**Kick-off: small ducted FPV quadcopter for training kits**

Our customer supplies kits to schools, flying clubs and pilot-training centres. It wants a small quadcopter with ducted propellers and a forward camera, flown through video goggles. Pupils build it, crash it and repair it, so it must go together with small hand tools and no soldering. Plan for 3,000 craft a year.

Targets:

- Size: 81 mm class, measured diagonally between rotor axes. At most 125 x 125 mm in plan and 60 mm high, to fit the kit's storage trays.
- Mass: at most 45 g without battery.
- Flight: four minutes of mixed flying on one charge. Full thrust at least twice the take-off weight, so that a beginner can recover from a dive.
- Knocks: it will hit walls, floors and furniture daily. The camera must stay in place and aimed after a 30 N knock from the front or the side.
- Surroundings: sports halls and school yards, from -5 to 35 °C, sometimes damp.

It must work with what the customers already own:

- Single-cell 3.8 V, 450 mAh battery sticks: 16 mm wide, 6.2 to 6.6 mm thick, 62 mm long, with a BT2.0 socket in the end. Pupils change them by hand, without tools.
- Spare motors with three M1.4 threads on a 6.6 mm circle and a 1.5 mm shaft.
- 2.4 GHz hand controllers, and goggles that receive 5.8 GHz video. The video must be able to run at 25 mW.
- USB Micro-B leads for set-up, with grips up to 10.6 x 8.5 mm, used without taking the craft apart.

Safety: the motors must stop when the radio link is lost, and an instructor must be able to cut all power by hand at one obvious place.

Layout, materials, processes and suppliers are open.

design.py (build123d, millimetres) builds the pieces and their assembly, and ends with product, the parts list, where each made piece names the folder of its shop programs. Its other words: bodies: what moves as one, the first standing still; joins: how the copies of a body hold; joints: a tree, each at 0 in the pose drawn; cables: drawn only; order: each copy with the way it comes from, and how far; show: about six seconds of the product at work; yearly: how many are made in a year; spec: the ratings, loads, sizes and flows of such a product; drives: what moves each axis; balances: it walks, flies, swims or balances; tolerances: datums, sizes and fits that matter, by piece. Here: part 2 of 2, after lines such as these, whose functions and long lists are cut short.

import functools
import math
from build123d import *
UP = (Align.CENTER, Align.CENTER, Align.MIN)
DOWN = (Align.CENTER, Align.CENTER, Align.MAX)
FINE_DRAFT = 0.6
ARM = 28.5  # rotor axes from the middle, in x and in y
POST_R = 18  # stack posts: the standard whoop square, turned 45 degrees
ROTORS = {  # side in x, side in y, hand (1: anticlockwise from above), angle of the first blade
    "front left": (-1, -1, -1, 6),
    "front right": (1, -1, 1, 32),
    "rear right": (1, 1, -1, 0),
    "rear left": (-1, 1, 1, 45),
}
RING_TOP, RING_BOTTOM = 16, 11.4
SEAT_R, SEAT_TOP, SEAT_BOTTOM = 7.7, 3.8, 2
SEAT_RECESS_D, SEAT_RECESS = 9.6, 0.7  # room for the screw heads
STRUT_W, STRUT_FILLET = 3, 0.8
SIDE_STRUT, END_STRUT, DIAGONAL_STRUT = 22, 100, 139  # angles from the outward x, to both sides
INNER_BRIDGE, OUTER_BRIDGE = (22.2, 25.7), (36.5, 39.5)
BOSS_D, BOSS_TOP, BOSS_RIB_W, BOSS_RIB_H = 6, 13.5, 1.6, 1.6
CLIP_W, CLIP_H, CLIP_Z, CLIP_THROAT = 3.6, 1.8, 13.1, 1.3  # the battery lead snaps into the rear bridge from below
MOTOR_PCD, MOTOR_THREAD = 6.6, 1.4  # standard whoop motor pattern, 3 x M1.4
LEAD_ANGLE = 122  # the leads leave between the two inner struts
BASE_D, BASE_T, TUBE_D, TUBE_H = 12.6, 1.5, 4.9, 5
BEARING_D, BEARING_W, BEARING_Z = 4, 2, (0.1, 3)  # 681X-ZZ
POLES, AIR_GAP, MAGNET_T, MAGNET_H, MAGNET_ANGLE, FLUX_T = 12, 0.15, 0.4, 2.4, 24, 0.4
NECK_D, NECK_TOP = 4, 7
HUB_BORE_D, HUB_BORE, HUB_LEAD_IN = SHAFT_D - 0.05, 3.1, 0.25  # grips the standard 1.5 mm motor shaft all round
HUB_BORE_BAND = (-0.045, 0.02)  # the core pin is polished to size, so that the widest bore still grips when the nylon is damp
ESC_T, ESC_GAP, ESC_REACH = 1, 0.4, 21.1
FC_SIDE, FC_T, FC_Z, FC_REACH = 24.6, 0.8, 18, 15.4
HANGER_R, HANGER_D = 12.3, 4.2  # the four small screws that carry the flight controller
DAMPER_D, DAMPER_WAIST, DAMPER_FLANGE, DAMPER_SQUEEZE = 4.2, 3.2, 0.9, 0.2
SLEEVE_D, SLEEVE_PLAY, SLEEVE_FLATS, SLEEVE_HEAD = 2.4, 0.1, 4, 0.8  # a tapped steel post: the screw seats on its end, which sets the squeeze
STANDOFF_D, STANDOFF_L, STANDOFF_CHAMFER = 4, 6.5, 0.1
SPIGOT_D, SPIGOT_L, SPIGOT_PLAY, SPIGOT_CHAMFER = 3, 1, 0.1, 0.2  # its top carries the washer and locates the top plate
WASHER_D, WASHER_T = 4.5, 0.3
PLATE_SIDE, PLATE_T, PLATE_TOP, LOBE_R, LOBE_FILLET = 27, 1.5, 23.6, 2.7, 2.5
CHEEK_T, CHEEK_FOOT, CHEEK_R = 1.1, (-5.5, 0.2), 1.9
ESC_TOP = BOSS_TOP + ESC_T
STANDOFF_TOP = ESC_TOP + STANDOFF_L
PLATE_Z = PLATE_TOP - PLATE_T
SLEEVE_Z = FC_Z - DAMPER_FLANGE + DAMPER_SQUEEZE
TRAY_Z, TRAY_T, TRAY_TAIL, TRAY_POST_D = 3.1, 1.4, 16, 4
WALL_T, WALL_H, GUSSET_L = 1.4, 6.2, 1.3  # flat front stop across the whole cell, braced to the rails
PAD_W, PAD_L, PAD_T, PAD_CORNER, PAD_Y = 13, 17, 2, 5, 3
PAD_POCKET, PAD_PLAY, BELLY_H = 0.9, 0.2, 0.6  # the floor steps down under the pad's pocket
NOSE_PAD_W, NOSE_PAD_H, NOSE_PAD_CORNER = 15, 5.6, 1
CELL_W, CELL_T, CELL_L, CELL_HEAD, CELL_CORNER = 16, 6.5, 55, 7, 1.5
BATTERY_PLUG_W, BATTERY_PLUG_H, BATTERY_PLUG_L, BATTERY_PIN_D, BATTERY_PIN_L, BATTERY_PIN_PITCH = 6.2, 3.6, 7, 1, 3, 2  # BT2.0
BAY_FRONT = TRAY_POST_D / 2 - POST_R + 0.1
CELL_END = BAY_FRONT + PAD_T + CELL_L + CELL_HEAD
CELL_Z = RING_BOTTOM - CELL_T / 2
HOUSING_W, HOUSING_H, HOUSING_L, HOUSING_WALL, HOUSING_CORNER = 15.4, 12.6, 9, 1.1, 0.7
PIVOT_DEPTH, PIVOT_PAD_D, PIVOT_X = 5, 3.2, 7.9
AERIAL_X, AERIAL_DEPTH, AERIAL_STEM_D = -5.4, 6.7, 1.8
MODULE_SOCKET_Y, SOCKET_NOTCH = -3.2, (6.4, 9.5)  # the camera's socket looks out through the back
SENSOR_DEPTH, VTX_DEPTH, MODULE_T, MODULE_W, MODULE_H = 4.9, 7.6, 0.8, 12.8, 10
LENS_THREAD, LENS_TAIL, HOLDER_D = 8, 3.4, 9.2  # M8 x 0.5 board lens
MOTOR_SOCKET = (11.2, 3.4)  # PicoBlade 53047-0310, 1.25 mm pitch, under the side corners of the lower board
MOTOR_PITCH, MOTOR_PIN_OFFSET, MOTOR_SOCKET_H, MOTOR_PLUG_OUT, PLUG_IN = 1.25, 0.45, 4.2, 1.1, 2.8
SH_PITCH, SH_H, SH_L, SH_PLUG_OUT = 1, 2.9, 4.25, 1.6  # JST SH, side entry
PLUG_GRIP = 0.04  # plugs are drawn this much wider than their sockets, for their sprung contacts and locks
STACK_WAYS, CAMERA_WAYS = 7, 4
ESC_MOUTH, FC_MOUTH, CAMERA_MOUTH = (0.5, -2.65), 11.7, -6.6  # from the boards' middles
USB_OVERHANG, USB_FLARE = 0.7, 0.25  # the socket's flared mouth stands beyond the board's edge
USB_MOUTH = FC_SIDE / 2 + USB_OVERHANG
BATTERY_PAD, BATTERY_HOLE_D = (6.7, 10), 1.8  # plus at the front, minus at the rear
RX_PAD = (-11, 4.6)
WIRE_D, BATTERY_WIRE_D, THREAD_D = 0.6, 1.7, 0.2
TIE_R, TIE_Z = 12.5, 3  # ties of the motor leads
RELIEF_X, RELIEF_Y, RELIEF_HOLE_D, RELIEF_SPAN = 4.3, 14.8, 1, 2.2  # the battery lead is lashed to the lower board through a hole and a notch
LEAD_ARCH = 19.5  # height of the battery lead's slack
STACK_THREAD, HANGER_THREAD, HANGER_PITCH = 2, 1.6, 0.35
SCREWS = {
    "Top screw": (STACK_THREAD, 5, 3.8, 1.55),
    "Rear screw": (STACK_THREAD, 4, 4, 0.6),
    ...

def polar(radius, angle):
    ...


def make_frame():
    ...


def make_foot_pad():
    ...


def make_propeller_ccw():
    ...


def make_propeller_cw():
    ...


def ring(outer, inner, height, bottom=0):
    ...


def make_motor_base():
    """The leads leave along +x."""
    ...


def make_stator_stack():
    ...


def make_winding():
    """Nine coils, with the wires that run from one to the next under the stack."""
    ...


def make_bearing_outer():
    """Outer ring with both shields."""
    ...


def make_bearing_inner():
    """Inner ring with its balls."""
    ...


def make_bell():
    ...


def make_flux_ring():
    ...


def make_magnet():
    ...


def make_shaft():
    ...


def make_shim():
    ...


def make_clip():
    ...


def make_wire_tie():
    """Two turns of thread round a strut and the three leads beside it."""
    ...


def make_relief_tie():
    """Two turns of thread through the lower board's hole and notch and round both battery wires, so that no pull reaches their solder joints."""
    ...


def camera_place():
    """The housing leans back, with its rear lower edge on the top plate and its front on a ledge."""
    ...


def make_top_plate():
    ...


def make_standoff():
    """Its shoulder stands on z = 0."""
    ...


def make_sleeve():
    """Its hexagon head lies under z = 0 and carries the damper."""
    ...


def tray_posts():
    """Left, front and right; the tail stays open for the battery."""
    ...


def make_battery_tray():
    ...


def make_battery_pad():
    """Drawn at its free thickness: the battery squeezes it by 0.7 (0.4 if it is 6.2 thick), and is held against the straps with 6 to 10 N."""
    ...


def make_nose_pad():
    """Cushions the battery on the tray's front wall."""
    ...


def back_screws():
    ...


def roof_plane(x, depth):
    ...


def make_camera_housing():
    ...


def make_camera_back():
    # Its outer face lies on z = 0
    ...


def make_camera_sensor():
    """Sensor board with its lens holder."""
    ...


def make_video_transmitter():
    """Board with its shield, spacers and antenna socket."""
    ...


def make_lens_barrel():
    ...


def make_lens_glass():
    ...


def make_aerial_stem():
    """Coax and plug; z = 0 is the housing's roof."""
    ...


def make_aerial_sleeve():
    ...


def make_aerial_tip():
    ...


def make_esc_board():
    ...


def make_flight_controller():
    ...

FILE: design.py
def make_damper():
    """Drawn at its free height, and as widened by the sleeve that it grips."""
    with BuildPart() as damper:
        Cylinder(DAMPER_D / 2, FC_T + 2 * DAMPER_FLANGE, align=UP)
        fillet(damper.edges().filter_by(GeomType.CIRCLE), 0.3)
        add(ring(2 * DAMPER_D, DAMPER_WAIST, FC_T, DAMPER_FLANGE), mode=Mode.SUBTRACT)
        Hole(SLEEVE_D / 2)
    return damper.part


def make_motor_socket():
    """Stands on z = 0, its row of pins along y."""
    with BuildPart() as socket:
        Box(3.2, 2 * MOTOR_PITCH + 3, MOTOR_SOCKET_H, align=UP)
        with Locations((0, 0, MOTOR_SOCKET_H)):
            Box(2.4, 2 * MOTOR_PITCH + 1.8, PLUG_IN, align=DOWN, mode=Mode.SUBTRACT)
            with Locations((1.4, 0, 0)):
                Box(0.6, 1.4, PLUG_IN, align=DOWN, mode=Mode.SUBTRACT)  # keyway
        with Locations(*[(-MOTOR_PIN_OFFSET, k * MOTOR_PITCH) for k in (-1, 0, 1)]):
            Cylinder(0.2, ESC_T + 0.5, align=DOWN)
    return socket.part


def make_motor_plug():
    with BuildPart() as plug:
        with Locations((0, 0, MOTOR_SOCKET_H - PLUG_IN)):
            Box(2.4 + PLUG_GRIP, 2 * MOTOR_PITCH + 1.8 + PLUG_GRIP, PLUG_IN + MOTOR_PLUG_OUT, align=UP)
            with Locations((1.3, 0, 0)):
                Box(0.5, 1.3, PLUG_IN + MOTOR_PLUG_OUT, align=UP)  # key
    return plug.part


def sh_socket(ways):
    """Lies on z = 0, its mouth at y = 0 facing +y."""
    with BuildPart() as socket:
        Box((ways + 2) * SH_PITCH, SH_L, SH_H, align=(Align.CENTER, Align.MAX, Align.MIN))
        with Locations((0, 0, SH_H / 2)):
            Box((ways + 1) * SH_PITCH - 0.4, PLUG_IN, SH_H - 1, align=(Align.CENTER, Align.MAX, Align.CENTER), mode=Mode.SUBTRACT)
            with Locations((0, 0, -0.5)):
                Box((ways + 1) * SH_PITCH + 0.2, PLUG_IN, 0.5, align=(Align.CENTER, Align.MAX, Align.CENTER), mode=Mode.SUBTRACT)  # keyways
    return socket.part


def sh_plug(ways):
    with BuildPart() as plug:
        with Locations((0, 0, SH_H / 2)):
            Box((ways + 1) * SH_PITCH - 0.4, PLUG_IN, SH_H - 1 + PLUG_GRIP, align=(Align.CENTER, Align.MAX, Align.CENTER))
            Box((ways + 1.6) * SH_PITCH, SH_PLUG_OUT, SH_H - 0.5, align=(Align.CENTER, Align.MIN, Align.CENTER))
            with Locations((0, 0, -0.5)):
                Box((ways + 1) * SH_PITCH + 0.1, PLUG_IN, 0.4, align=(Align.CENTER, Align.MAX, Align.CENTER))  # keys
    return plug.part


def make_stack_socket():
    return sh_socket(STACK_WAYS)


def make_stack_plug():
    return sh_plug(STACK_WAYS)


def make_camera_socket():
    return sh_socket(CAMERA_WAYS)


def make_module_socket():
    return sh_socket(CAMERA_WAYS)


def make_camera_plug():
    return sh_plug(CAMERA_WAYS)


def make_usb_socket():
    """USB Micro-B: mouth 6.9 x 1.85, at y = 0 facing +y, with a flared lip."""
    with BuildPart() as socket:
        for wide, high, deep, mode in ((7.5, 2.45, 5, Mode.ADD), (7.5 + 2 * USB_FLARE, 2.45 + 2 * USB_FLARE, USB_OVERHANG - 0.1, Mode.ADD), (6.9, 1.85, 3.5, Mode.SUBTRACT)):
            with BuildSketch(Plane.XZ) as mouth:
                with Locations((0, 2.45 / 2)):
                    Rectangle(wide, high)
                chamfer(mouth.vertices().group_by(Axis.Y)[0], 0.75)
            extrude(amount=deep, mode=mode)
        with Locations((0, -0.8, 1.6)):
            Box(5, 3, 0.6, align=(Align.CENTER, Align.MAX, Align.CENTER))
    return socket.part


def battery_pins(y):
    return [Location((side * BATTERY_PIN_PITCH / 2, y, 0), (90, 0, 0)) for side in (-1, 1)]


def make_battery():
    """The wrapped pouch; the face of its head is at y = 0."""
    with BuildPart() as battery:
        with BuildSketch(Plane.XZ.offset(CELL_HEAD)):
            RectangleRounded(CELL_W, CELL_T, CELL_CORNER + 0.2)
        extrude(amount=CELL_L)
        fillet(battery.faces().sort_by(Axis.Y)[0].edges(), CELL_CORNER)
    return battery.part


def make_battery_head():
    """The battery's hard cap with the BT2.0 socket, by which it is pushed in and pulled out."""
    with BuildPart() as head:
        with BuildSketch(Plane.XZ):
            RectangleRounded(CELL_W, CELL_T, CELL_CORNER + 0.2)
        extrude(amount=CELL_HEAD)
        chamfer(head.faces().sort_by(Axis.Y)[-1].edges(), 0.5)
        with Locations(*battery_pins(0)):
            Cylinder((BATTERY_PIN_D - PLUG_GRIP) / 2, BATTERY_PIN_L + 0.2, align=UP, mode=Mode.SUBTRACT)
        with Locations((0, 0, BATTERY_PLUG_H / 2 - 0.3)):
            Box(1.3, 4.4, 0.8, mode=Mode.SUBTRACT)  # keyway
    return head.part


def make_battery_plug():
    """BT2.0 plug, whose wires leave upward; its face at y = 0."""
    with BuildPart() as plug:
        with BuildSketch(Plane.XZ):
            RectangleRounded(BATTERY_PLUG_W, BATTERY_PLUG_H, 1)
        extrude(amount=-BATTERY_PLUG_L)
        with Locations(*battery_pins(0)):
            Cylinder(BATTERY_PIN_D / 2, BATTERY_PIN_L, align=UP)
        with Locations((0, 0, BATTERY_PLUG_H / 2)):
            Box(1.2, 2, 0.6, align=(Align.CENTER, Align.MAX, Align.MAX))  # key
        with Locations((0, BATTERY_PLUG_L / 2)):
            with GridLocations(BATTERY_PLUG_W, BATTERY_PLUG_L / 4, 2, 3):
                Cylinder(0.4, BATTERY_PLUG_H, mode=Mode.SUBTRACT)  # grooves for finger and thumb
    return plug.part


def screw(thread, length, head_d, head_h, lobes):
    """Its head stands on z = 0, with a hexalobular recess (6) or a cross (4)."""
    with BuildPart() as part:
        Cylinder(head_d / 2, head_h, align=UP)
        fillet(part.edges().sort_by(Axis.Z)[-1], 0.3 * head_h)
        Cylinder(thread / 2, length, align=DOWN)
        chamfer(part.edges().sort_by(Axis.Z)[0], 0.12 * thread)
        with BuildSketch(Plane.XY.offset(head_h)):
            Circle(0.17 * head_d if lobes == 6 else 0.12 * head_d)
            for k in range(lobes // 2):
                SlotOverall(0.55 * head_d, 0.12 * head_d, rotation=360 * k / lobes)
        extrude(amount=-0.7 * head_h, mode=Mode.SUBTRACT)
    return part.part


def make_top_screw():
    return screw(*SCREWS["Top screw"], 6)


def make_rear_screw():
    return screw(*SCREWS["Rear screw"], 4)


def make_tray_screw():
    return screw(*SCREWS["Tray screw"], 6)


def make_hanger_screw():
    return screw(*SCREWS["Hanger screw"], 4)


def make_motor_screw():
    return screw(*SCREWS["Motor screw"], 4)


def make_side_screw():
    return screw(*SCREWS["Side screw"], 4)


def make_back_screw():
    return screw(*SCREWS["Back screw"], 4)


def make_washer():
    return ring(WASHER_D, SPIGOT_D + SPIGOT_PLAY, WASHER_T)


# Where things stand
FLIP = Rot(X=180)
CAMERA = camera_place()
AERIAL = CAMERA * roof_plane(AERIAL_X, AERIAL_DEPTH).location
CAMERA_BACK = CAMERA * Pos(Z=-HOUSING_L - HOUSING_WALL)
FC = Pos(Z=FC_Z) * Rot(Z=45)
POSTS = [polar(POST_R, angle) for angle in range(0, 360, 90)]
HANGERS = [polar(HANGER_R, angle) for angle in range(0, 360, 90)]
STACK_SOCKETS = [Pos(*ESC_MOUTH, ESC_TOP) * Rot(Z=180), FC * Pos(0, FC_MOUTH, FC_T)]
CAMERA_SOCKET = FC * Pos(0, CAMERA_MOUTH, FC_T)
MODULE_SOCKET = CAMERA * Pos(0, MODULE_SOCKET_Y - SH_H / 2, -VTX_DEPTH - MODULE_T - SH_L) * Rot(X=-90)
USB_SOCKET = FC * Pos(USB_MOUTH, 0, FC_T) * Rot(Z=-90)
BATTERY_FACE = Pos(0, CELL_END, CELL_Z)


def inward(sx, sy, angle):
    """The direction of one of a guard's inner struts or leads."""
    x, y = polar(1, -angle)
    return math.degrees(math.atan2(sy * y, sx * x))


STATORS = [Pos(sx * ARM, sy * ARM, SEAT_TOP) * Rot(Z=inward(sx, sy, LEAD_ANGLE)) for sx, sy, _, _ in ROTORS.values()]
SPINNERS = [Pos(sx * ARM, sy * ARM, SEAT_TOP) * Rot(Z=angle) for sx, sy, _, angle in ROTORS.values()]
HANDS = [hand for _, _, hand, _ in ROTORS.values()]
MOTOR_SOCKETS = [Pos(sx * MOTOR_SOCKET[0], sy * MOTOR_SOCKET[1], BOSS_TOP) * Rot(Z=90 - 90 * sx) * FLIP for sx, sy, _, _ in ROTORS.values()]
TIES = [Pos(sx * ARM, sy * ARM) * Rot(Z=inward(sx, sy, DIAGONAL_STRUT)) * Pos(TIE_R, sx * sy * (WIRE_D + 0.05), TIE_Z) for sx, sy, _, _ in ROTORS.values()]

if __name__ == "__main__":
    foot, base, stack, winding, outer, inner = make_foot_pad(), make_motor_base(), make_stator_stack(), make_winding(), make_bearing_outer(), make_bearing_inner()
    bell, flux_ring, magnet, shaft, shim, clip = make_bell(), make_flux_ring(), make_magnet(), make_shaft(), make_shim(), make_clip()
    clockwise, anticlockwise, tie, motor_screw = make_propeller_cw(), make_propeller_ccw(), make_wire_tie(), make_motor_screw()
    motor_socket, motor_plug, stack_socket, stack_plug = make_motor_socket(), make_motor_plug(), make_stack_socket(), make_stack_plug()
    standoff, washer, top_screw, tray_screw = make_standoff(), make_washer(), make_top_screw(), make_tray_screw()
    damper, hanger_screw, side_screw, back_screw = make_damper(), make_hanger_screw(), make_side_screw(), make_back_screw()
    sleeve, camera_plug = make_sleeve(), make_camera_plug()
    assembly = Compound(children=[
        make_frame(),  # Frame-1
        *[Pos(sx * ARM, sy * ARM) * foot for sx, sy, _, _ in ROTORS.values()],  # Foot pad
        *[at * base for at in STATORS],  # Motor base
        *[at * stack for at in STATORS],  # Stator stack
        *[at * winding for at in STATORS],  # Stator winding
        *[at * Pos(Z=z) * outer for at in STATORS for z in BEARING_Z],  # Bearing outer ring
        *[at * Pos(Z=z) * inner for at in SPINNERS for z in BEARING_Z],  # Bearing inner ring
        *[at * bell for at in SPINNERS],  # Motor bell
        *[at * flux_ring for at in SPINNERS],  # Flux ring
        *[at * Rot(Z=360 * k / POLES) * magnet for at in SPINNERS for k in range(POLES)],  # Rotor magnet
        *[at * shaft for at in SPINNERS],  # Motor shaft
        *[at * shim for at in SPINNERS],  # Shaft shim
        *[at * clip for at in SPINNERS],  # Shaft clip
        *[at * Pos(*polar(MOTOR_PCD / 2, angle), SEAT_BOTTOM + SEAT_RECESS - SEAT_TOP) * FLIP * motor_screw for at in STATORS for angle in (60, 180, 300)],  # Motor screw
        *[at * Pos(Z=NECK_TOP) * clockwise for at, hand in zip(SPINNERS, HANDS) if hand < 0],  # Propeller CW
        *[at * Pos(Z=NECK_TOP) * anticlockwise for at, hand in zip(SPINNERS, HANDS) if hand > 0],  # Propeller CCW
        *[at * tie for at in TIES],  # Wire tie
        Pos(Z=BOSS_TOP) * make_esc_board(),  # ESC board-1
        Pos(RELIEF_X, RELIEF_Y, BOSS_TOP) * make_relief_tie(),  # Relief tie-1
        *[at * motor_socket for at in MOTOR_SOCKETS],  # Motor socket
        *[at * motor_plug for at in MOTOR_SOCKETS],  # Motor plug
        *[at * stack_socket for at in STACK_SOCKETS],  # Stack socket
        *[at * stack_plug for at in STACK_SOCKETS],  # Stack plug
        *[Pos(*at, ESC_TOP) * standoff for at in POSTS],  # Standoff
        Pos(0, POST_R, BOSS_TOP) * FLIP * make_rear_screw(),  # Rear screw-1
        Pos(Z=TRAY_Z) * make_battery_tray(),  # Battery tray-1
        Pos(0, PAD_Y, TRAY_Z + TRAY_T - PAD_POCKET) * make_battery_pad(),  # Battery pad-1
        Pos(0, BAY_FRONT, TRAY_Z + TRAY_T) * Rot(X=FINE_DRAFT - 90) * Pos(Y=NOSE_PAD_H / 2 - WALL_H) * make_nose_pad(),  # Nose pad-1
        *[Pos(*at, TRAY_Z) * FLIP * tray_screw for at in tray_posts()],  # Tray screw
        *[Pos(*at, STANDOFF_TOP) * washer for at in POSTS],  # Washer
        Pos(Z=PLATE_Z) * make_top_plate(),  # Top plate-1
        *[Pos(*at, PLATE_TOP) * top_screw for at in POSTS],  # Top screw
        FC * make_flight_controller(),  # Flight controller-1
        CAMERA_SOCKET * make_camera_socket(),  # Camera socket-1
        *[at * camera_plug for at in (CAMERA_SOCKET, MODULE_SOCKET)],  # Camera plug
        USB_SOCKET * make_usb_socket(),  # USB socket-1
        *[Pos(*at, FC_Z - DAMPER_FLANGE) * damper for at in HANGERS],  # Damper
        *[Pos(*at, SLEEVE_Z) * Rot(Z=30 + 90 * k) * sleeve for k, at in enumerate(HANGERS)],  # Sleeve
        *[Pos(*at, PLATE_TOP) * hanger_screw for at in HANGERS],  # Hanger screw
        CAMERA * make_camera_housing(),  # Camera housing-1
        CAMERA_BACK * make_camera_back(),  # Camera back-1
        *[CAMERA_BACK * Pos(*at) * FLIP * back_screw for at in back_screws()],  # Back screw
        *[CAMERA * Pos(side * (PIVOT_X + CHEEK_T), 0, -PIVOT_DEPTH) * Rot(Y=90 * side) * side_screw for side in (-1, 1)],  # Side screw
        CAMERA * make_camera_sensor(),  # Camera sensor-1
        CAMERA * make_video_transmitter(),  # Video transmitter-1
        MODULE_SOCKET * make_module_socket(),  # Module socket-1
        CAMERA * make_lens_barrel(),  # Lens barrel-1
        CAMERA * make_lens_glass(),  # Lens glass-1
        AERIAL * make_aerial_stem(),  # Antenna stem-1
        AERIAL * make_aerial_sleeve(),  # Antenna sleeve-1
        AERIAL * make_aerial_tip(),  # Antenna tip-1
        BATTERY_FACE * make_battery(),  # Battery-1
        BATTERY_FACE * make_battery_head(),  # Battery head-1
        BATTERY_FACE * make_battery_plug(),  # Battery plug-1
    ])


def copies(piece, *numbers):
    return [f"{piece}-{n}" for n in numbers]


def way(*points):
    """A cable's points, each as place and direction."""
    return [["frame", [round(v, 2) for v in at], [round(v, 3) for v in Vector(heading).normalized()]] for at, heading in points]


def on(place, at, heading):
    """A cable's point, given in a piece's coordinates."""
    point = (place * Pos(*at)).position
    return point, (place * Pos(Vector(at) + Vector(heading))).position - point


def motor_wire(sx, sy, k):
    """From the winding, along the diagonal strut, over the tray and up into the plug."""
    lead, strut = (Pos(ARM, ARM) * Rot(Z=-angle) for angle in (LEAD_ANGLE, DIAGONAL_STRUT))
    beside, above = STRUT_W / 2 + 0.15 + WIRE_D * (k == 2), (-0.35, 0.3, 0.35)[k]
    x, y = MOTOR_SOCKET[0], MOTOR_SOCKET[1] + (k - 1) * MOTOR_PITCH
    top = BOSS_TOP - MOTOR_SOCKET_H - MOTOR_PLUG_OUT
    bend = 2.9 - 0.55 * k
    points = [on(lead, (4.4, (k - 1) * (WIRE_D + 0.05), SEAT_TOP + 1.45), (1, 0, -0.7)), on(lead, (7, (k - 1) * (WIRE_D + 0.05), SEAT_TOP + 0.55), (1, 0, -0.1)),
              on(strut, (TIE_R, beside, TIE_Z + above), (1, 0, 0)), on(strut, (18, beside + 0.2, TIE_Z + 1.2 + above), (1, 0.15, 0.35)),
              ((x + 0.3, 9.5, top - bend), (-0.2, -1, 0)), ((x, y + bend, top - bend), (0, -1, 0)), ((x, y, top), (0, 0, 1))]
    return way(*[((sx * p[0], sy * p[1], p[2]), (sx * d[0], sy * d[1], d[2])) for p, d in [(tuple(p), tuple(d)) for p, d in points]])


def stack_wire(k):
    """From the lower board's plug in a slack loop between the boards, round the upper board's edge and into its plug. It is mated with the head held 20 mm up."""
    across, low, high = (k - (STACK_WAYS - 1) / 2) * SH_PITCH, ESC_TOP + SH_H / 2, FC_T + SH_H / 2
    x, y, turn, edge = ESC_MOUTH[0] + across, ESC_MOUTH[1] - SH_PLUG_OUT, FC_MOUTH + SH_PLUG_OUT + 0.7, high - 6.2 * WIRE_D
    bend = 3.2 * WIRE_D + k * (SH_PITCH + WIRE_D + 0.1) / 2
    lane = x - 2 * bend
    return way(((x, y, low), (0, -1, 0)), ((x - bend, y - bend, low - 0.1), (-1, 0, 0)), ((lane, y, low), (0, 1, 0)), ((lane, -lane - math.sqrt(2) * across - 3, low), (0, 1, 0)),
               on(FC, (-across, turn, edge), (0, 1, 0)), on(FC, (-across, turn + (high - edge) / 2, (edge + high) / 2), (0, 0, 1)),
               on(FC, (-across, turn, high), (0, -1, 0)), on(FC, (-across, FC_MOUTH + SH_PLUG_OUT, high), (0, -1, 0)))


def camera_wire(k):
    """From the flight controller's plug, up through the top plate's rear opening, into the plug at the camera's back."""
    x, low = (k - (CAMERA_WAYS - 1) / 2) * SH_PITCH, FC_Z + FC_T + SH_H / 2
    return way(on(CAMERA_SOCKET, (x, SH_PLUG_OUT, SH_H / 2), (0, 1, 0)), ((0.8 * x + 0.3, 1.5, low), (-0.15, 1, 0)), ((0.8 * x, 5.2, low), (0, 1, 0)), ((0.9 * x, 7.3, low + 2.1), (0, 0, 1)),
               on(MODULE_SOCKET, (x, SH_PLUG_OUT, SH_H / 2), (0, -1, 0)))


def battery_wire(plus):
    """Round the stack, through the tie, past the rear post, over the inner bridge and through the clip; then in a free arch, which lets the plug be drawn and lifted clear of the battery."""
    lying, over = ESC_TOP + BATTERY_WIRE_D / 2, RING_TOP + BATTERY_WIRE_D / 2
    upper, bend = lying + BATTERY_WIRE_D, 3.1 * BATTERY_WIRE_D
    x = (1 if plus else -1) * (CLIP_W - CLIP_H) / 2
    y, z = CELL_END + BATTERY_PLUG_L - 1, CELL_Z + BATTERY_PLUG_H / 2
    past, leave = STANDOFF_D / 2 + BATTERY_WIRE_D / 2 + 0.3, OUTER_BRIDGE[1] - 0.5
    tail = [((x, INNER_BRIDGE[1] + 1.5, over + 0.2), (0, 1, -0.3)), ((x, OUTER_BRIDGE[0] - 0.5, CLIP_Z), (0, 1, 0)), ((x, leave, CLIP_Z), (0, 1, 0)),
            ((x, (leave + y - bend) / 2, (CLIP_Z + LEAD_ARCH) / 2), (0, 1, 2.2)), ((x, y - bend, LEAD_ARCH), (0, 1, 0)), ((x, y, LEAD_ARCH - bend), (0, 0, -1)), ((x, y, z), (0, 0, -1))]
    if plus:
        return way(((BATTERY_PAD[0], -BATTERY_PAD[1], lying), (1, 0.4, 0.4)), ((10.6, -7.2, lying + 0.8), (1, 1.1, 0)), ((POST_R - past, 0, lying + 0.35), (0, 1, 0)), ((10.6, 7.6, lying + 1.4), (-1, 1.1, 0.1)),
                   ((RELIEF_X, RELIEF_Y, upper), (-1, 1.8, 0.1)), ((past, POST_R, upper + 0.6), (-0.2, 1, 0.2)), ((x + 1.4, INNER_BRIDGE[0], over + 1.3), (-0.3, 1, -0.1)), *tail)
    return way(((BATTERY_PAD[0], BATTERY_PAD[1], lying), (-0.5, 1, 0)), ((RELIEF_X, RELIEF_Y, lying), (-0.45, 1, 0)), ((past, POST_R, lying + 0.5), (-0.4, 1, 0.3)),
               ((0.6, INNER_BRIDGE[0], over + 0.2), (-0.55, 1, 0.25)), *tail)


def receiver_aerial():
    """A quarter wave at 2.4 GHz, led clear of the boards: past the left post, under the inner bridge and into the window between the guards."""
    down, under = (ESC_REACH + INNER_BRIDGE[0]) / 2, RING_BOTTOM - 1.3
    return way(on(FC, (*RX_PAD, -WIRE_D / 2), (-0.6, 1, -0.3)), ((-POST_R, -STANDOFF_D / 2 - 0.6, ESC_TOP + 2), (-1, 0.1, -0.15)), ((-down, -0.5, ESC_TOP - 0.4), (0, 0.45, -1)), ((-down, 0, under + 1.9), (0, 0, -1)),
               ((-down - 1.9, 0, under), (-1, 0, 0)), ((-INNER_BRIDGE[1], 0, under), (-1, 0, 0)), ((1 - OUTER_BRIDGE[0], 0, RING_BOTTOM + 2), (-1, 0, 0.1)))


def bought(name, material, finish, grams, **more):
    return {"bought": name, "material": material, "finish": finish, "grams": grams, **more}


def male(piece, pitch):
    thread, length = SCREWS[piece][:2]
    return [{"male": True, "d": thread, "pitch": pitch, "from": [0, 0, 0], "to": [0, 0, -length]}]


MOTOR = "brushless outrunner motor 1102, 22000 KV, 9N12P, 1 cell, 6 A peak, shaft 1.5"
VIDEO = "FPV camera module with 5.8 GHz video transmitter of 25 or 100 mW, 2.9 to 5.5 V, 1.5 W"
LENS = "M8 board lens, f 1.8 mm"
ANTENNA = "5.8 GHz plug-in sleeve dipole antenna"
BATTERY = "lithium polymer flight battery, 1 cell, 3.8 V, 450 mAh, 75 C, stick 62 x 16 x 6.5 with BT2.0 socket"
RATED_TORQUE, PEAK_TORQUE = 0.0013, 0.0022  # 0.43 mN m an ampere over the 0.4 A of idling, at 3.5 and 5.5 A; a hover takes 0.0006, full thrust 0.0015
TOP_RPM = 40000  # with its propeller, at 60 km/h; a hover (0.125 N a rotor) takes 23,000, and full thrust (0.3 N) 36,000
FOUR, PLUG_TRAVEL = range(1, 5), PLUG_IN + 0.1
PROPELLERS = [f"Propeller {'CCW' if hand > 0 else 'CW'}-{HANDS[:k + 1].count(hand)}" for k, hand in enumerate(HANDS)]
ABOVE, BELOW = [0, 0, 1], [0, 0, -1]
SIGHT, ROOF = (list(on(CAMERA, (0, 0, 0), heading)[1]) for heading in ((0, 0, 1), (0, 1, 0)))
BEHIND = [-v for v in SIGHT]


def stator_parts(n):
    return [f"{piece}-{n}" for piece in ("Motor base", "Stator stack", "Stator winding")] + copies("Bearing outer ring", 2 * n - 1, 2 * n)


def rotor_parts(n):
    return ([f"{piece}-{n}" for piece in ("Motor bell", "Flux ring", "Motor shaft", "Shaft shim", "Shaft clip")] + copies("Bearing inner ring", 2 * n - 1, 2 * n)
            + copies("Rotor magnet", *range(POLES * (n - 1) + 1, POLES * n + 1)))


def put(names, side=None, travel=None, **more):
    return {"put": names, **({"from": side, "travel": travel} if side else {}), **more}


def spin(turns, seconds):
    return {"move": {f"{name} rotor": 360 * turns * hand for name, (_, _, hand, _) in ROTORS.items()}, "seconds": seconds, "steady": True}


product = {
    "name": "Ducted FPV quadcopter",
    "yearly": 3000,
    "pieces": {
        "Frame": {"folder": "frame", "material": "PP", "finish": "#45b4f5 plastic"},  # impact copolymer PP, which stays tough in frost
        "Propeller CW": {"folder": "propeller_cw", "material": "PA6", "finish": "#34363a clear plastic"},
        "Propeller CCW": {"folder": "propeller_ccw", "material": "PA6", "finish": "#34363a clear plastic"},
        "Top plate": {"folder": "top_plate", "material": "PA6-GF30", "finish": "black plastic"},
        "Battery tray": {"folder": "battery_tray", "material": "PA6", "finish": "black plastic"},
        "Camera housing": {"folder": "camera_housing", "material": "ABS", "finish": "black plastic"},
        "Camera back": {"folder": "camera_back", "material": "ABS", "finish": "black plastic"},
        "Standoff": {"folder": "standoff", "material": "aluminium 6061-T6", "finish": "black anodised"},
        "Sleeve": {"folder": "sleeve", "material": "cold-heading steel C10C", "finish": "zinc steel"},
        "Foot pad": {"folder": "foot_pad", "material": "foam", "finish": "black foam"},
        "Battery pad": {"folder": "battery_pad", "material": "foam", "finish": "black foam"},
        "Nose pad": {"folder": "nose_pad", "material": "foam", "finish": "black foam"},
        "ESC board": {"folder": "esc_board", "material": "FR4", "finish": "black plastic"},  # both boards: black solder mask
        "Flight controller": {"folder": "flight_controller", "material": "FR4", "finish": "black plastic"},
        "Motor base": bought(MOTOR, "aluminium 6061-T6", "black anodised", 0.38, threads=[
            {"male": False, "d": MOTOR_THREAD, "pitch": 0.3, "from": [*polar(MOTOR_PCD / 2, angle), 0], "to": [*polar(MOTOR_PCD / 2, angle), BASE_T]} for angle in (60, 180, 300)]),
        "Stator stack": bought(MOTOR, "electrical steel", "dark grey steel", 0.6),
        "Stator winding": bought(MOTOR, "copper", "#4a2410 paint", 0.6),
        "Bearing outer ring": bought(MOTOR, "bearing steel 100Cr6", "steel", 0.08),
        "Bearing inner ring": bought(MOTOR, "bearing steel 100Cr6", "steel", 0.04),
        "Motor bell": bought(MOTOR, "aluminium 6061-T6", "#e0701c anodised", 0.31),
        "Flux ring": bought(MOTOR, "mild steel S235", "steel", 0.45),
        "Rotor magnet": bought(MOTOR, "neodymium magnet", "nickel", 0.018),
        "Motor shaft": bought(MOTOR, "stainless steel 420", "steel", 0.14),
        "Shaft shim": bought(MOTOR, "brass C260", "brass", 0.005),
        "Shaft clip": bought(MOTOR, "spring steel", "blackened steel", 0.01),
        "Motor screw": bought("cross-recessed wafer-head screw M1.4 x 2.5, with locking patch", "steel", "blackened steel", 0.045, threads=male("Motor screw", 0.3)),
        "Top screw": bought("hexalobular cheese-head screw ISO 14580 M2 x 5, T6, with locking patch", "steel", "#5c5c60 steel", 0.21, threads=male("Top screw", 0.4)),
        "Rear screw": bought("cross-recessed wafer-head screw M2 x 4, with locking patch", "steel", "blackened steel", 0.13, threads=male("Rear screw", 0.4)),
        "Tray screw": bought("hexalobular cheese-head screw ISO 14580 M2 x 14, T6, aluminium, with locking patch", "aluminium 7075-T6", "#45b4f5 anodised", 0.15, threads=male("Tray screw", 0.4)),
        "Hanger screw": bought("cross-recessed wafer-head screw M1.6 x 3, with locking patch", "steel", "blackened steel", 0.065, threads=male("Hanger screw", HANGER_PITCH)),
        "Side screw": bought("cross-recessed thread-forming screw for plastics 1.4 x 4", "steel", "nickel", 0.06, threads=male("Side screw", -0.5)),
        "Back screw": bought("cross-recessed thread-forming screw for plastics 1.4 x 8", "steel", "blackened steel", 0.1, threads=male("Back screw", -0.5)),
        "Washer": bought("shim washer 3 x 4.5 x 0.3", "stainless steel 304", "stainless steel", 0.02),
        "Damper": bought("silicone damping grommet for flight controllers, bore 2, for a 3 mm hole", "silicone", "black rubber", 0.025),
        "Wire tie": bought("nylon lacing thread 0.2 mm", "PA6", "#45b4f5 plastic", 0.003, flexible=True),
        "Relief tie": bought("nylon lacing thread 0.2 mm, black", "PA6", "black plastic", 0.003, flexible=True),
        "Motor socket": bought("Molex PicoBlade 53047-0310 socket, 3 ways", "PA6", "black plastic", 0.06),
        "Motor plug": bought("Molex PicoBlade 51021-0300 plug, 3 ways", "PA6", "black plastic", 0.05),
        "Stack socket": bought("JST SH SM07B-SRSS-TB socket, 7 ways", "PA6", "black plastic", 0.14),
        "Stack plug": bought("JST SH SHR-07V-S plug, 7 ways", "PA6", "black plastic", 0.08),
        "Camera socket": bought("JST SH SM04B-SRSS-TB socket, 4 ways", "PA6", "black plastic", 0.09),
        "Camera plug": bought("JST SH SHR-04V-S plug, 4 ways", "PA6", "black plastic", 0.05),
        "USB socket": bought("USB Micro-B socket, Molex 47346-0001", "stainless steel 304", "nickel", 0.25),

        "Camera sensor": bought(VIDEO, "circuit board", "black plastic", 0.45, threads=[
            {"male": False, "d": LENS_THREAD, "pitch": 0.5, "from": [0, 0, -HOUSING_WALL - 0.3], "to": [0, 0, -SENSOR_DEPTH]}]),
        "Video transmitter": bought(VIDEO, "circuit board", "dark green paint", 0.55),
        "Module socket": bought(VIDEO, "PA6", "black plastic", 0.09),  # JST SH BM04B-SRSS-TB
        "Lens barrel": bought(LENS, "PC", "black plastic", 0.55, threads=[{"male": True, "d": LENS_THREAD, "pitch": 0.5, "from": [0, 0, 0.9], "to": [0, 0, -LENS_TAIL]}]),
        "Lens glass": bought(LENS, "glass", "black clear glass", 0.12),
        "Antenna stem": bought(ANTENNA, "copper", "nickel", 0.2),
        "Antenna sleeve": bought(ANTENNA, "PVC", "black plastic", 0.05),
        "Antenna tip": bought(ANTENNA, "PVC", "black plastic", 0.09),
        "Battery": bought(BATTERY, "foil pouch, lithium polymer", "light grey plastic", 11.6),
        "Battery head": bought(BATTERY, "PA6", "white plastic", 0.9),
        "Battery plug": bought("BT2.0 battery plug, right angle, 2 ways", "PA6", "white plastic", 0.3),
    },
    "tolerances": {f"Propeller {hand}": {"features": [{"at": [HUB_BORE_D / 2, 0, HUB_BORE / 2], "size": list(HUB_BORE_BAND)}]} for hand in ("CW", "CCW")},
    "bodies": {"frame": ["Frame-1"], **{f"{name} rotor": rotor_parts(n) + [PROPELLERS[n - 1]] for n, name in zip(FOUR, ROTORS)}},
    "joins": [
        *[[PROPELLERS[n - 1], f"Motor shaft-{n}", "press"] for n in FOUR],
        *[[f"Foot pad-{n}", "Frame-1", "press"] for n in FOUR],
        *[[pad, "Battery tray-1", "glue"] for pad in ("Battery pad-1", "Nose pad-1")],  # the pads are self-adhesive
        *[[f"Standoff-{n}", "ESC board-1", "press"] for n in FOUR],  # knurled
        ["Lens barrel-1", "Camera sensor-1", "glue"],  # a dab of varnish on the thread keeps the focus
        *[[f"Wire tie-{n}", "Frame-1", "tie"] for n in FOUR],
        ["Relief tie-1", "ESC board-1", "tie"],
        *[[f"Motor socket-{n}", "ESC board-1", "solder"] for n in FOUR],
        ["Stack socket-1", "ESC board-1", "solder"],
        *[[socket, "Flight controller-1", "solder"] for socket in ("Stack socket-2", "Camera socket-1", "USB socket-1")],
        # The plugs are held by their sprung contacts and friction locks, and pull out by hand; the antenna snaps into its coaxial socket
        *[[f"Motor plug-{n}", f"Motor socket-{n}", "press"] for n in FOUR],
        *[[f"Stack plug-{n}", f"Stack socket-{n}", "press"] for n in (1, 2)],
        ["Camera plug-1", "Camera socket-1", "press"],
        ["Camera plug-2", "Module socket-1", "press"],
        ["Antenna stem-1", "Video transmitter-1", "press"],
        ["Battery plug-1", "Battery head-1", "press"],
        ["Battery head-1", "Battery-1", "glue"],  # taped on by the battery's maker
    ],
    "joints": [{"name": f"{name} rotor", "type": "hinge", "on": "frame", "moves": f"{name} rotor", "at": [sx * ARM, sy * ARM, SEAT_TOP], "axis": [0, 0, 1]} for name, (sx, sy, _, _) in ROTORS.items()],
    "drives": [{"joint": f"{name} rotor", "by": [f"Stator stack-{n}", f"Motor bell-{n}"], "rated": RATED_TORQUE, "peak": PEAK_TORQUE, "speed": 6 * TOP_RPM, "brake": False} for n, name in zip(FOUR, ROTORS)],
    "balances": True,  # it flies
    # VBAT: the cell, 3.0 to 4.35 V, 4 A in a hover and 13 A at full thrust, by the BT2.0 plug (9 A, 15 A in bursts) and two 20 AWG wires to the ESC board.
    #   Like all flight packs it has no cut-out, which would drop the craft, and it is charged outside, in a charger of its own.
    #   A shunt on the ESC board, read by an amplifier through a Kelvin pair, measures its current. The flight controller eases the throttle to keep that under 15 A and the cell over 3 V, and warns at 3.3 V.
    #   Each motor (1.8 A in a hover, 3.8 A at full thrust, 5.5 A for a moment in a turn): its own bridge of transistors (5 A steady, 20 A in pulses, each on for a third of the time), by a 3-way plug and three 30 AWG wires.
    #   Its controller runs on VBAT, so it drives every gate both ways. No brake or encoder: back-EMF is sensed through dividers, and a bridge whose motor stalls is shut off.
    #   As on all craft of this size, the motor plugs (1 A in still air) carry more than their steady rating, in the propellers' wind.
    #   The seven-wire stack lead takes VBAT (0.8 A at most, behind a 1.5 A fuse), ground and the current signal up to the flight controller, and brings the four throttle signals down.
    # 5 V, 0.3 A: a step-up converter on the flight controller, from VBAT alone. Camera and video transmitter by the four-wire camera lead: filtered supply, ground, video overlay,
    #   and channel control, which keeps the transmitter at its lowest power until the craft is armed.
    # 3.3 V, 0.15 A: a regulator, from VBAT or from USB, for the processor, inertial sensor, log memory and 2.4 GHz receiver (wire antenna). USB feeds nothing else; a TVS array guards its data lines.
    # Stop: disarming or a lost link ends the throttle signals; the battery plug, which stands free at the tail, cuts everything.
    "cables": [
        *[{"d": WIRE_D, "finish": "black rubber", "through": motor_wire(sx, sy, k)} for sx, sy, _, _ in ROTORS.values() for k in range(3)],
        *[{"d": WIRE_D, "finish": f"{colour} plastic", "through": stack_wire(k)} for k, colour in enumerate(("red", "black", "yellow", "grey", "grey", "grey", "grey"))],
        *[{"d": WIRE_D, "finish": f"{colour} plastic", "through": camera_wire(k)} for k, colour in enumerate(("red", "black", "yellow", "grey"))],
        {"d": BATTERY_WIRE_D, "finish": "#c0181c plastic", "through": battery_wire(True)},
        {"d": BATTERY_WIRE_D, "finish": "black rubber", "through": battery_wire(False)},
        {"d": WIRE_D, "finish": "black rubber", "through": receiver_aerial()},
    ],
    "order": [  # plugs hang on their leads, and come only from as far as these reach
        put(["Frame-1"]),
        *[put(stator_parts(n) + rotor_parts(n), ABOVE, 20) for n in FOUR],
        put(copies("Motor screw", *range(1, 13)), BELOW, 6),
        put(copies("Foot pad", *FOUR), BELOW, 5),
        {"group": "speed controllers", "steps": [
            put(["ESC board-1"]), put(copies("Motor socket", *FOUR), BELOW, 8), put(["Stack socket-1"], ABOVE, 6), put(copies("Standoff", *FOUR), ABOVE, 10), put(["Rear screw-1"], BELOW, 8),
            put(["Stack plug-1"], [0, -1, 0], PLUG_TRAVEL), put(["Relief tie-1"], in_place="tied")]},
        put(["@speed controllers"], ABOVE, 15),
        put(copies("Motor plug", *FOUR), BELOW, 12),
        put(copies("Wire tie", *FOUR), in_place="tied"),
        {"group": "tray", "steps": [put(["Battery tray-1"]), put(["Battery pad-1"], ABOVE, 10), put(["Nose pad-1"], path=[[0, 3, 0], [0, 0, 10]])]},
        put(["@tray"], BELOW, 15),
        put(copies("Tray screw", 1, 2, 3), BELOW, 18),
        put(copies("Washer", *FOUR), ABOVE, 5),
        {"group": "head", "steps": [
            put(["Top plate-1"]),
            {"group": "controller", "steps": [
                put(["Flight controller-1"]), put(["Stack socket-2", "Camera socket-1", "USB socket-1"], ABOVE, 6), put(copies("Damper", *FOUR), ABOVE, 5), put(copies("Sleeve", *FOUR), BELOW, 10),
                put(["Camera plug-1"], [-1, 1, 0], PLUG_TRAVEL), put(["Stack plug-2"], [-1, 1, 0], 12)]},
            put(["@controller"], BELOW, 10),
            put(copies("Hanger screw", *FOUR), ABOVE, 12),
            {"group": "camera", "steps": [
                put(["Camera housing-1"]), put(["Camera sensor-1", "Video transmitter-1", "Module socket-1"], BEHIND, 12), put(["Camera back-1"], BEHIND, 5), put(copies("Back screw", 1, 2), BEHIND, 10),
                put(["Lens barrel-1", "Lens glass-1"], SIGHT, 8), put(["Antenna stem-1", "Antenna sleeve-1", "Antenna tip-1"], ROOF, 6)]},
            put(["@camera"], ABOVE, 15),
            put(["Side screw-1"], [-1, 0, 0], 6),
            put(["Side screw-2"], [1, 0, 0], 6),
            put(["Camera plug-2"], path=[[PLUG_TRAVEL * v for v in BEHIND], [20 * v for v in ROOF]])]},
        put(["@head"], ABOVE, 15),
        put(copies("Top screw", *FOUR), ABOVE, 10),
        put(PROPELLERS, ABOVE, 10),
        put(["Battery-1", "Battery head-1"], [0, 1, 0], 75),
        put(["Battery plug-1"], [0, 1, 0], BATTERY_PIN_L + 1),
    ],
    "show": [spin(1, 1.5), spin(4, 1.5), spin(12, 2), spin(13, 1)],
    "spec": {"grams": 45, "volts": 3.8, "watts": 18, "run_hours": 0.07, "loads": [
        {"on": "Camera housing-1", "newtons": 30, "way": knock} for knock in ([0, 1, 0], [1, 0, 0])]},
}
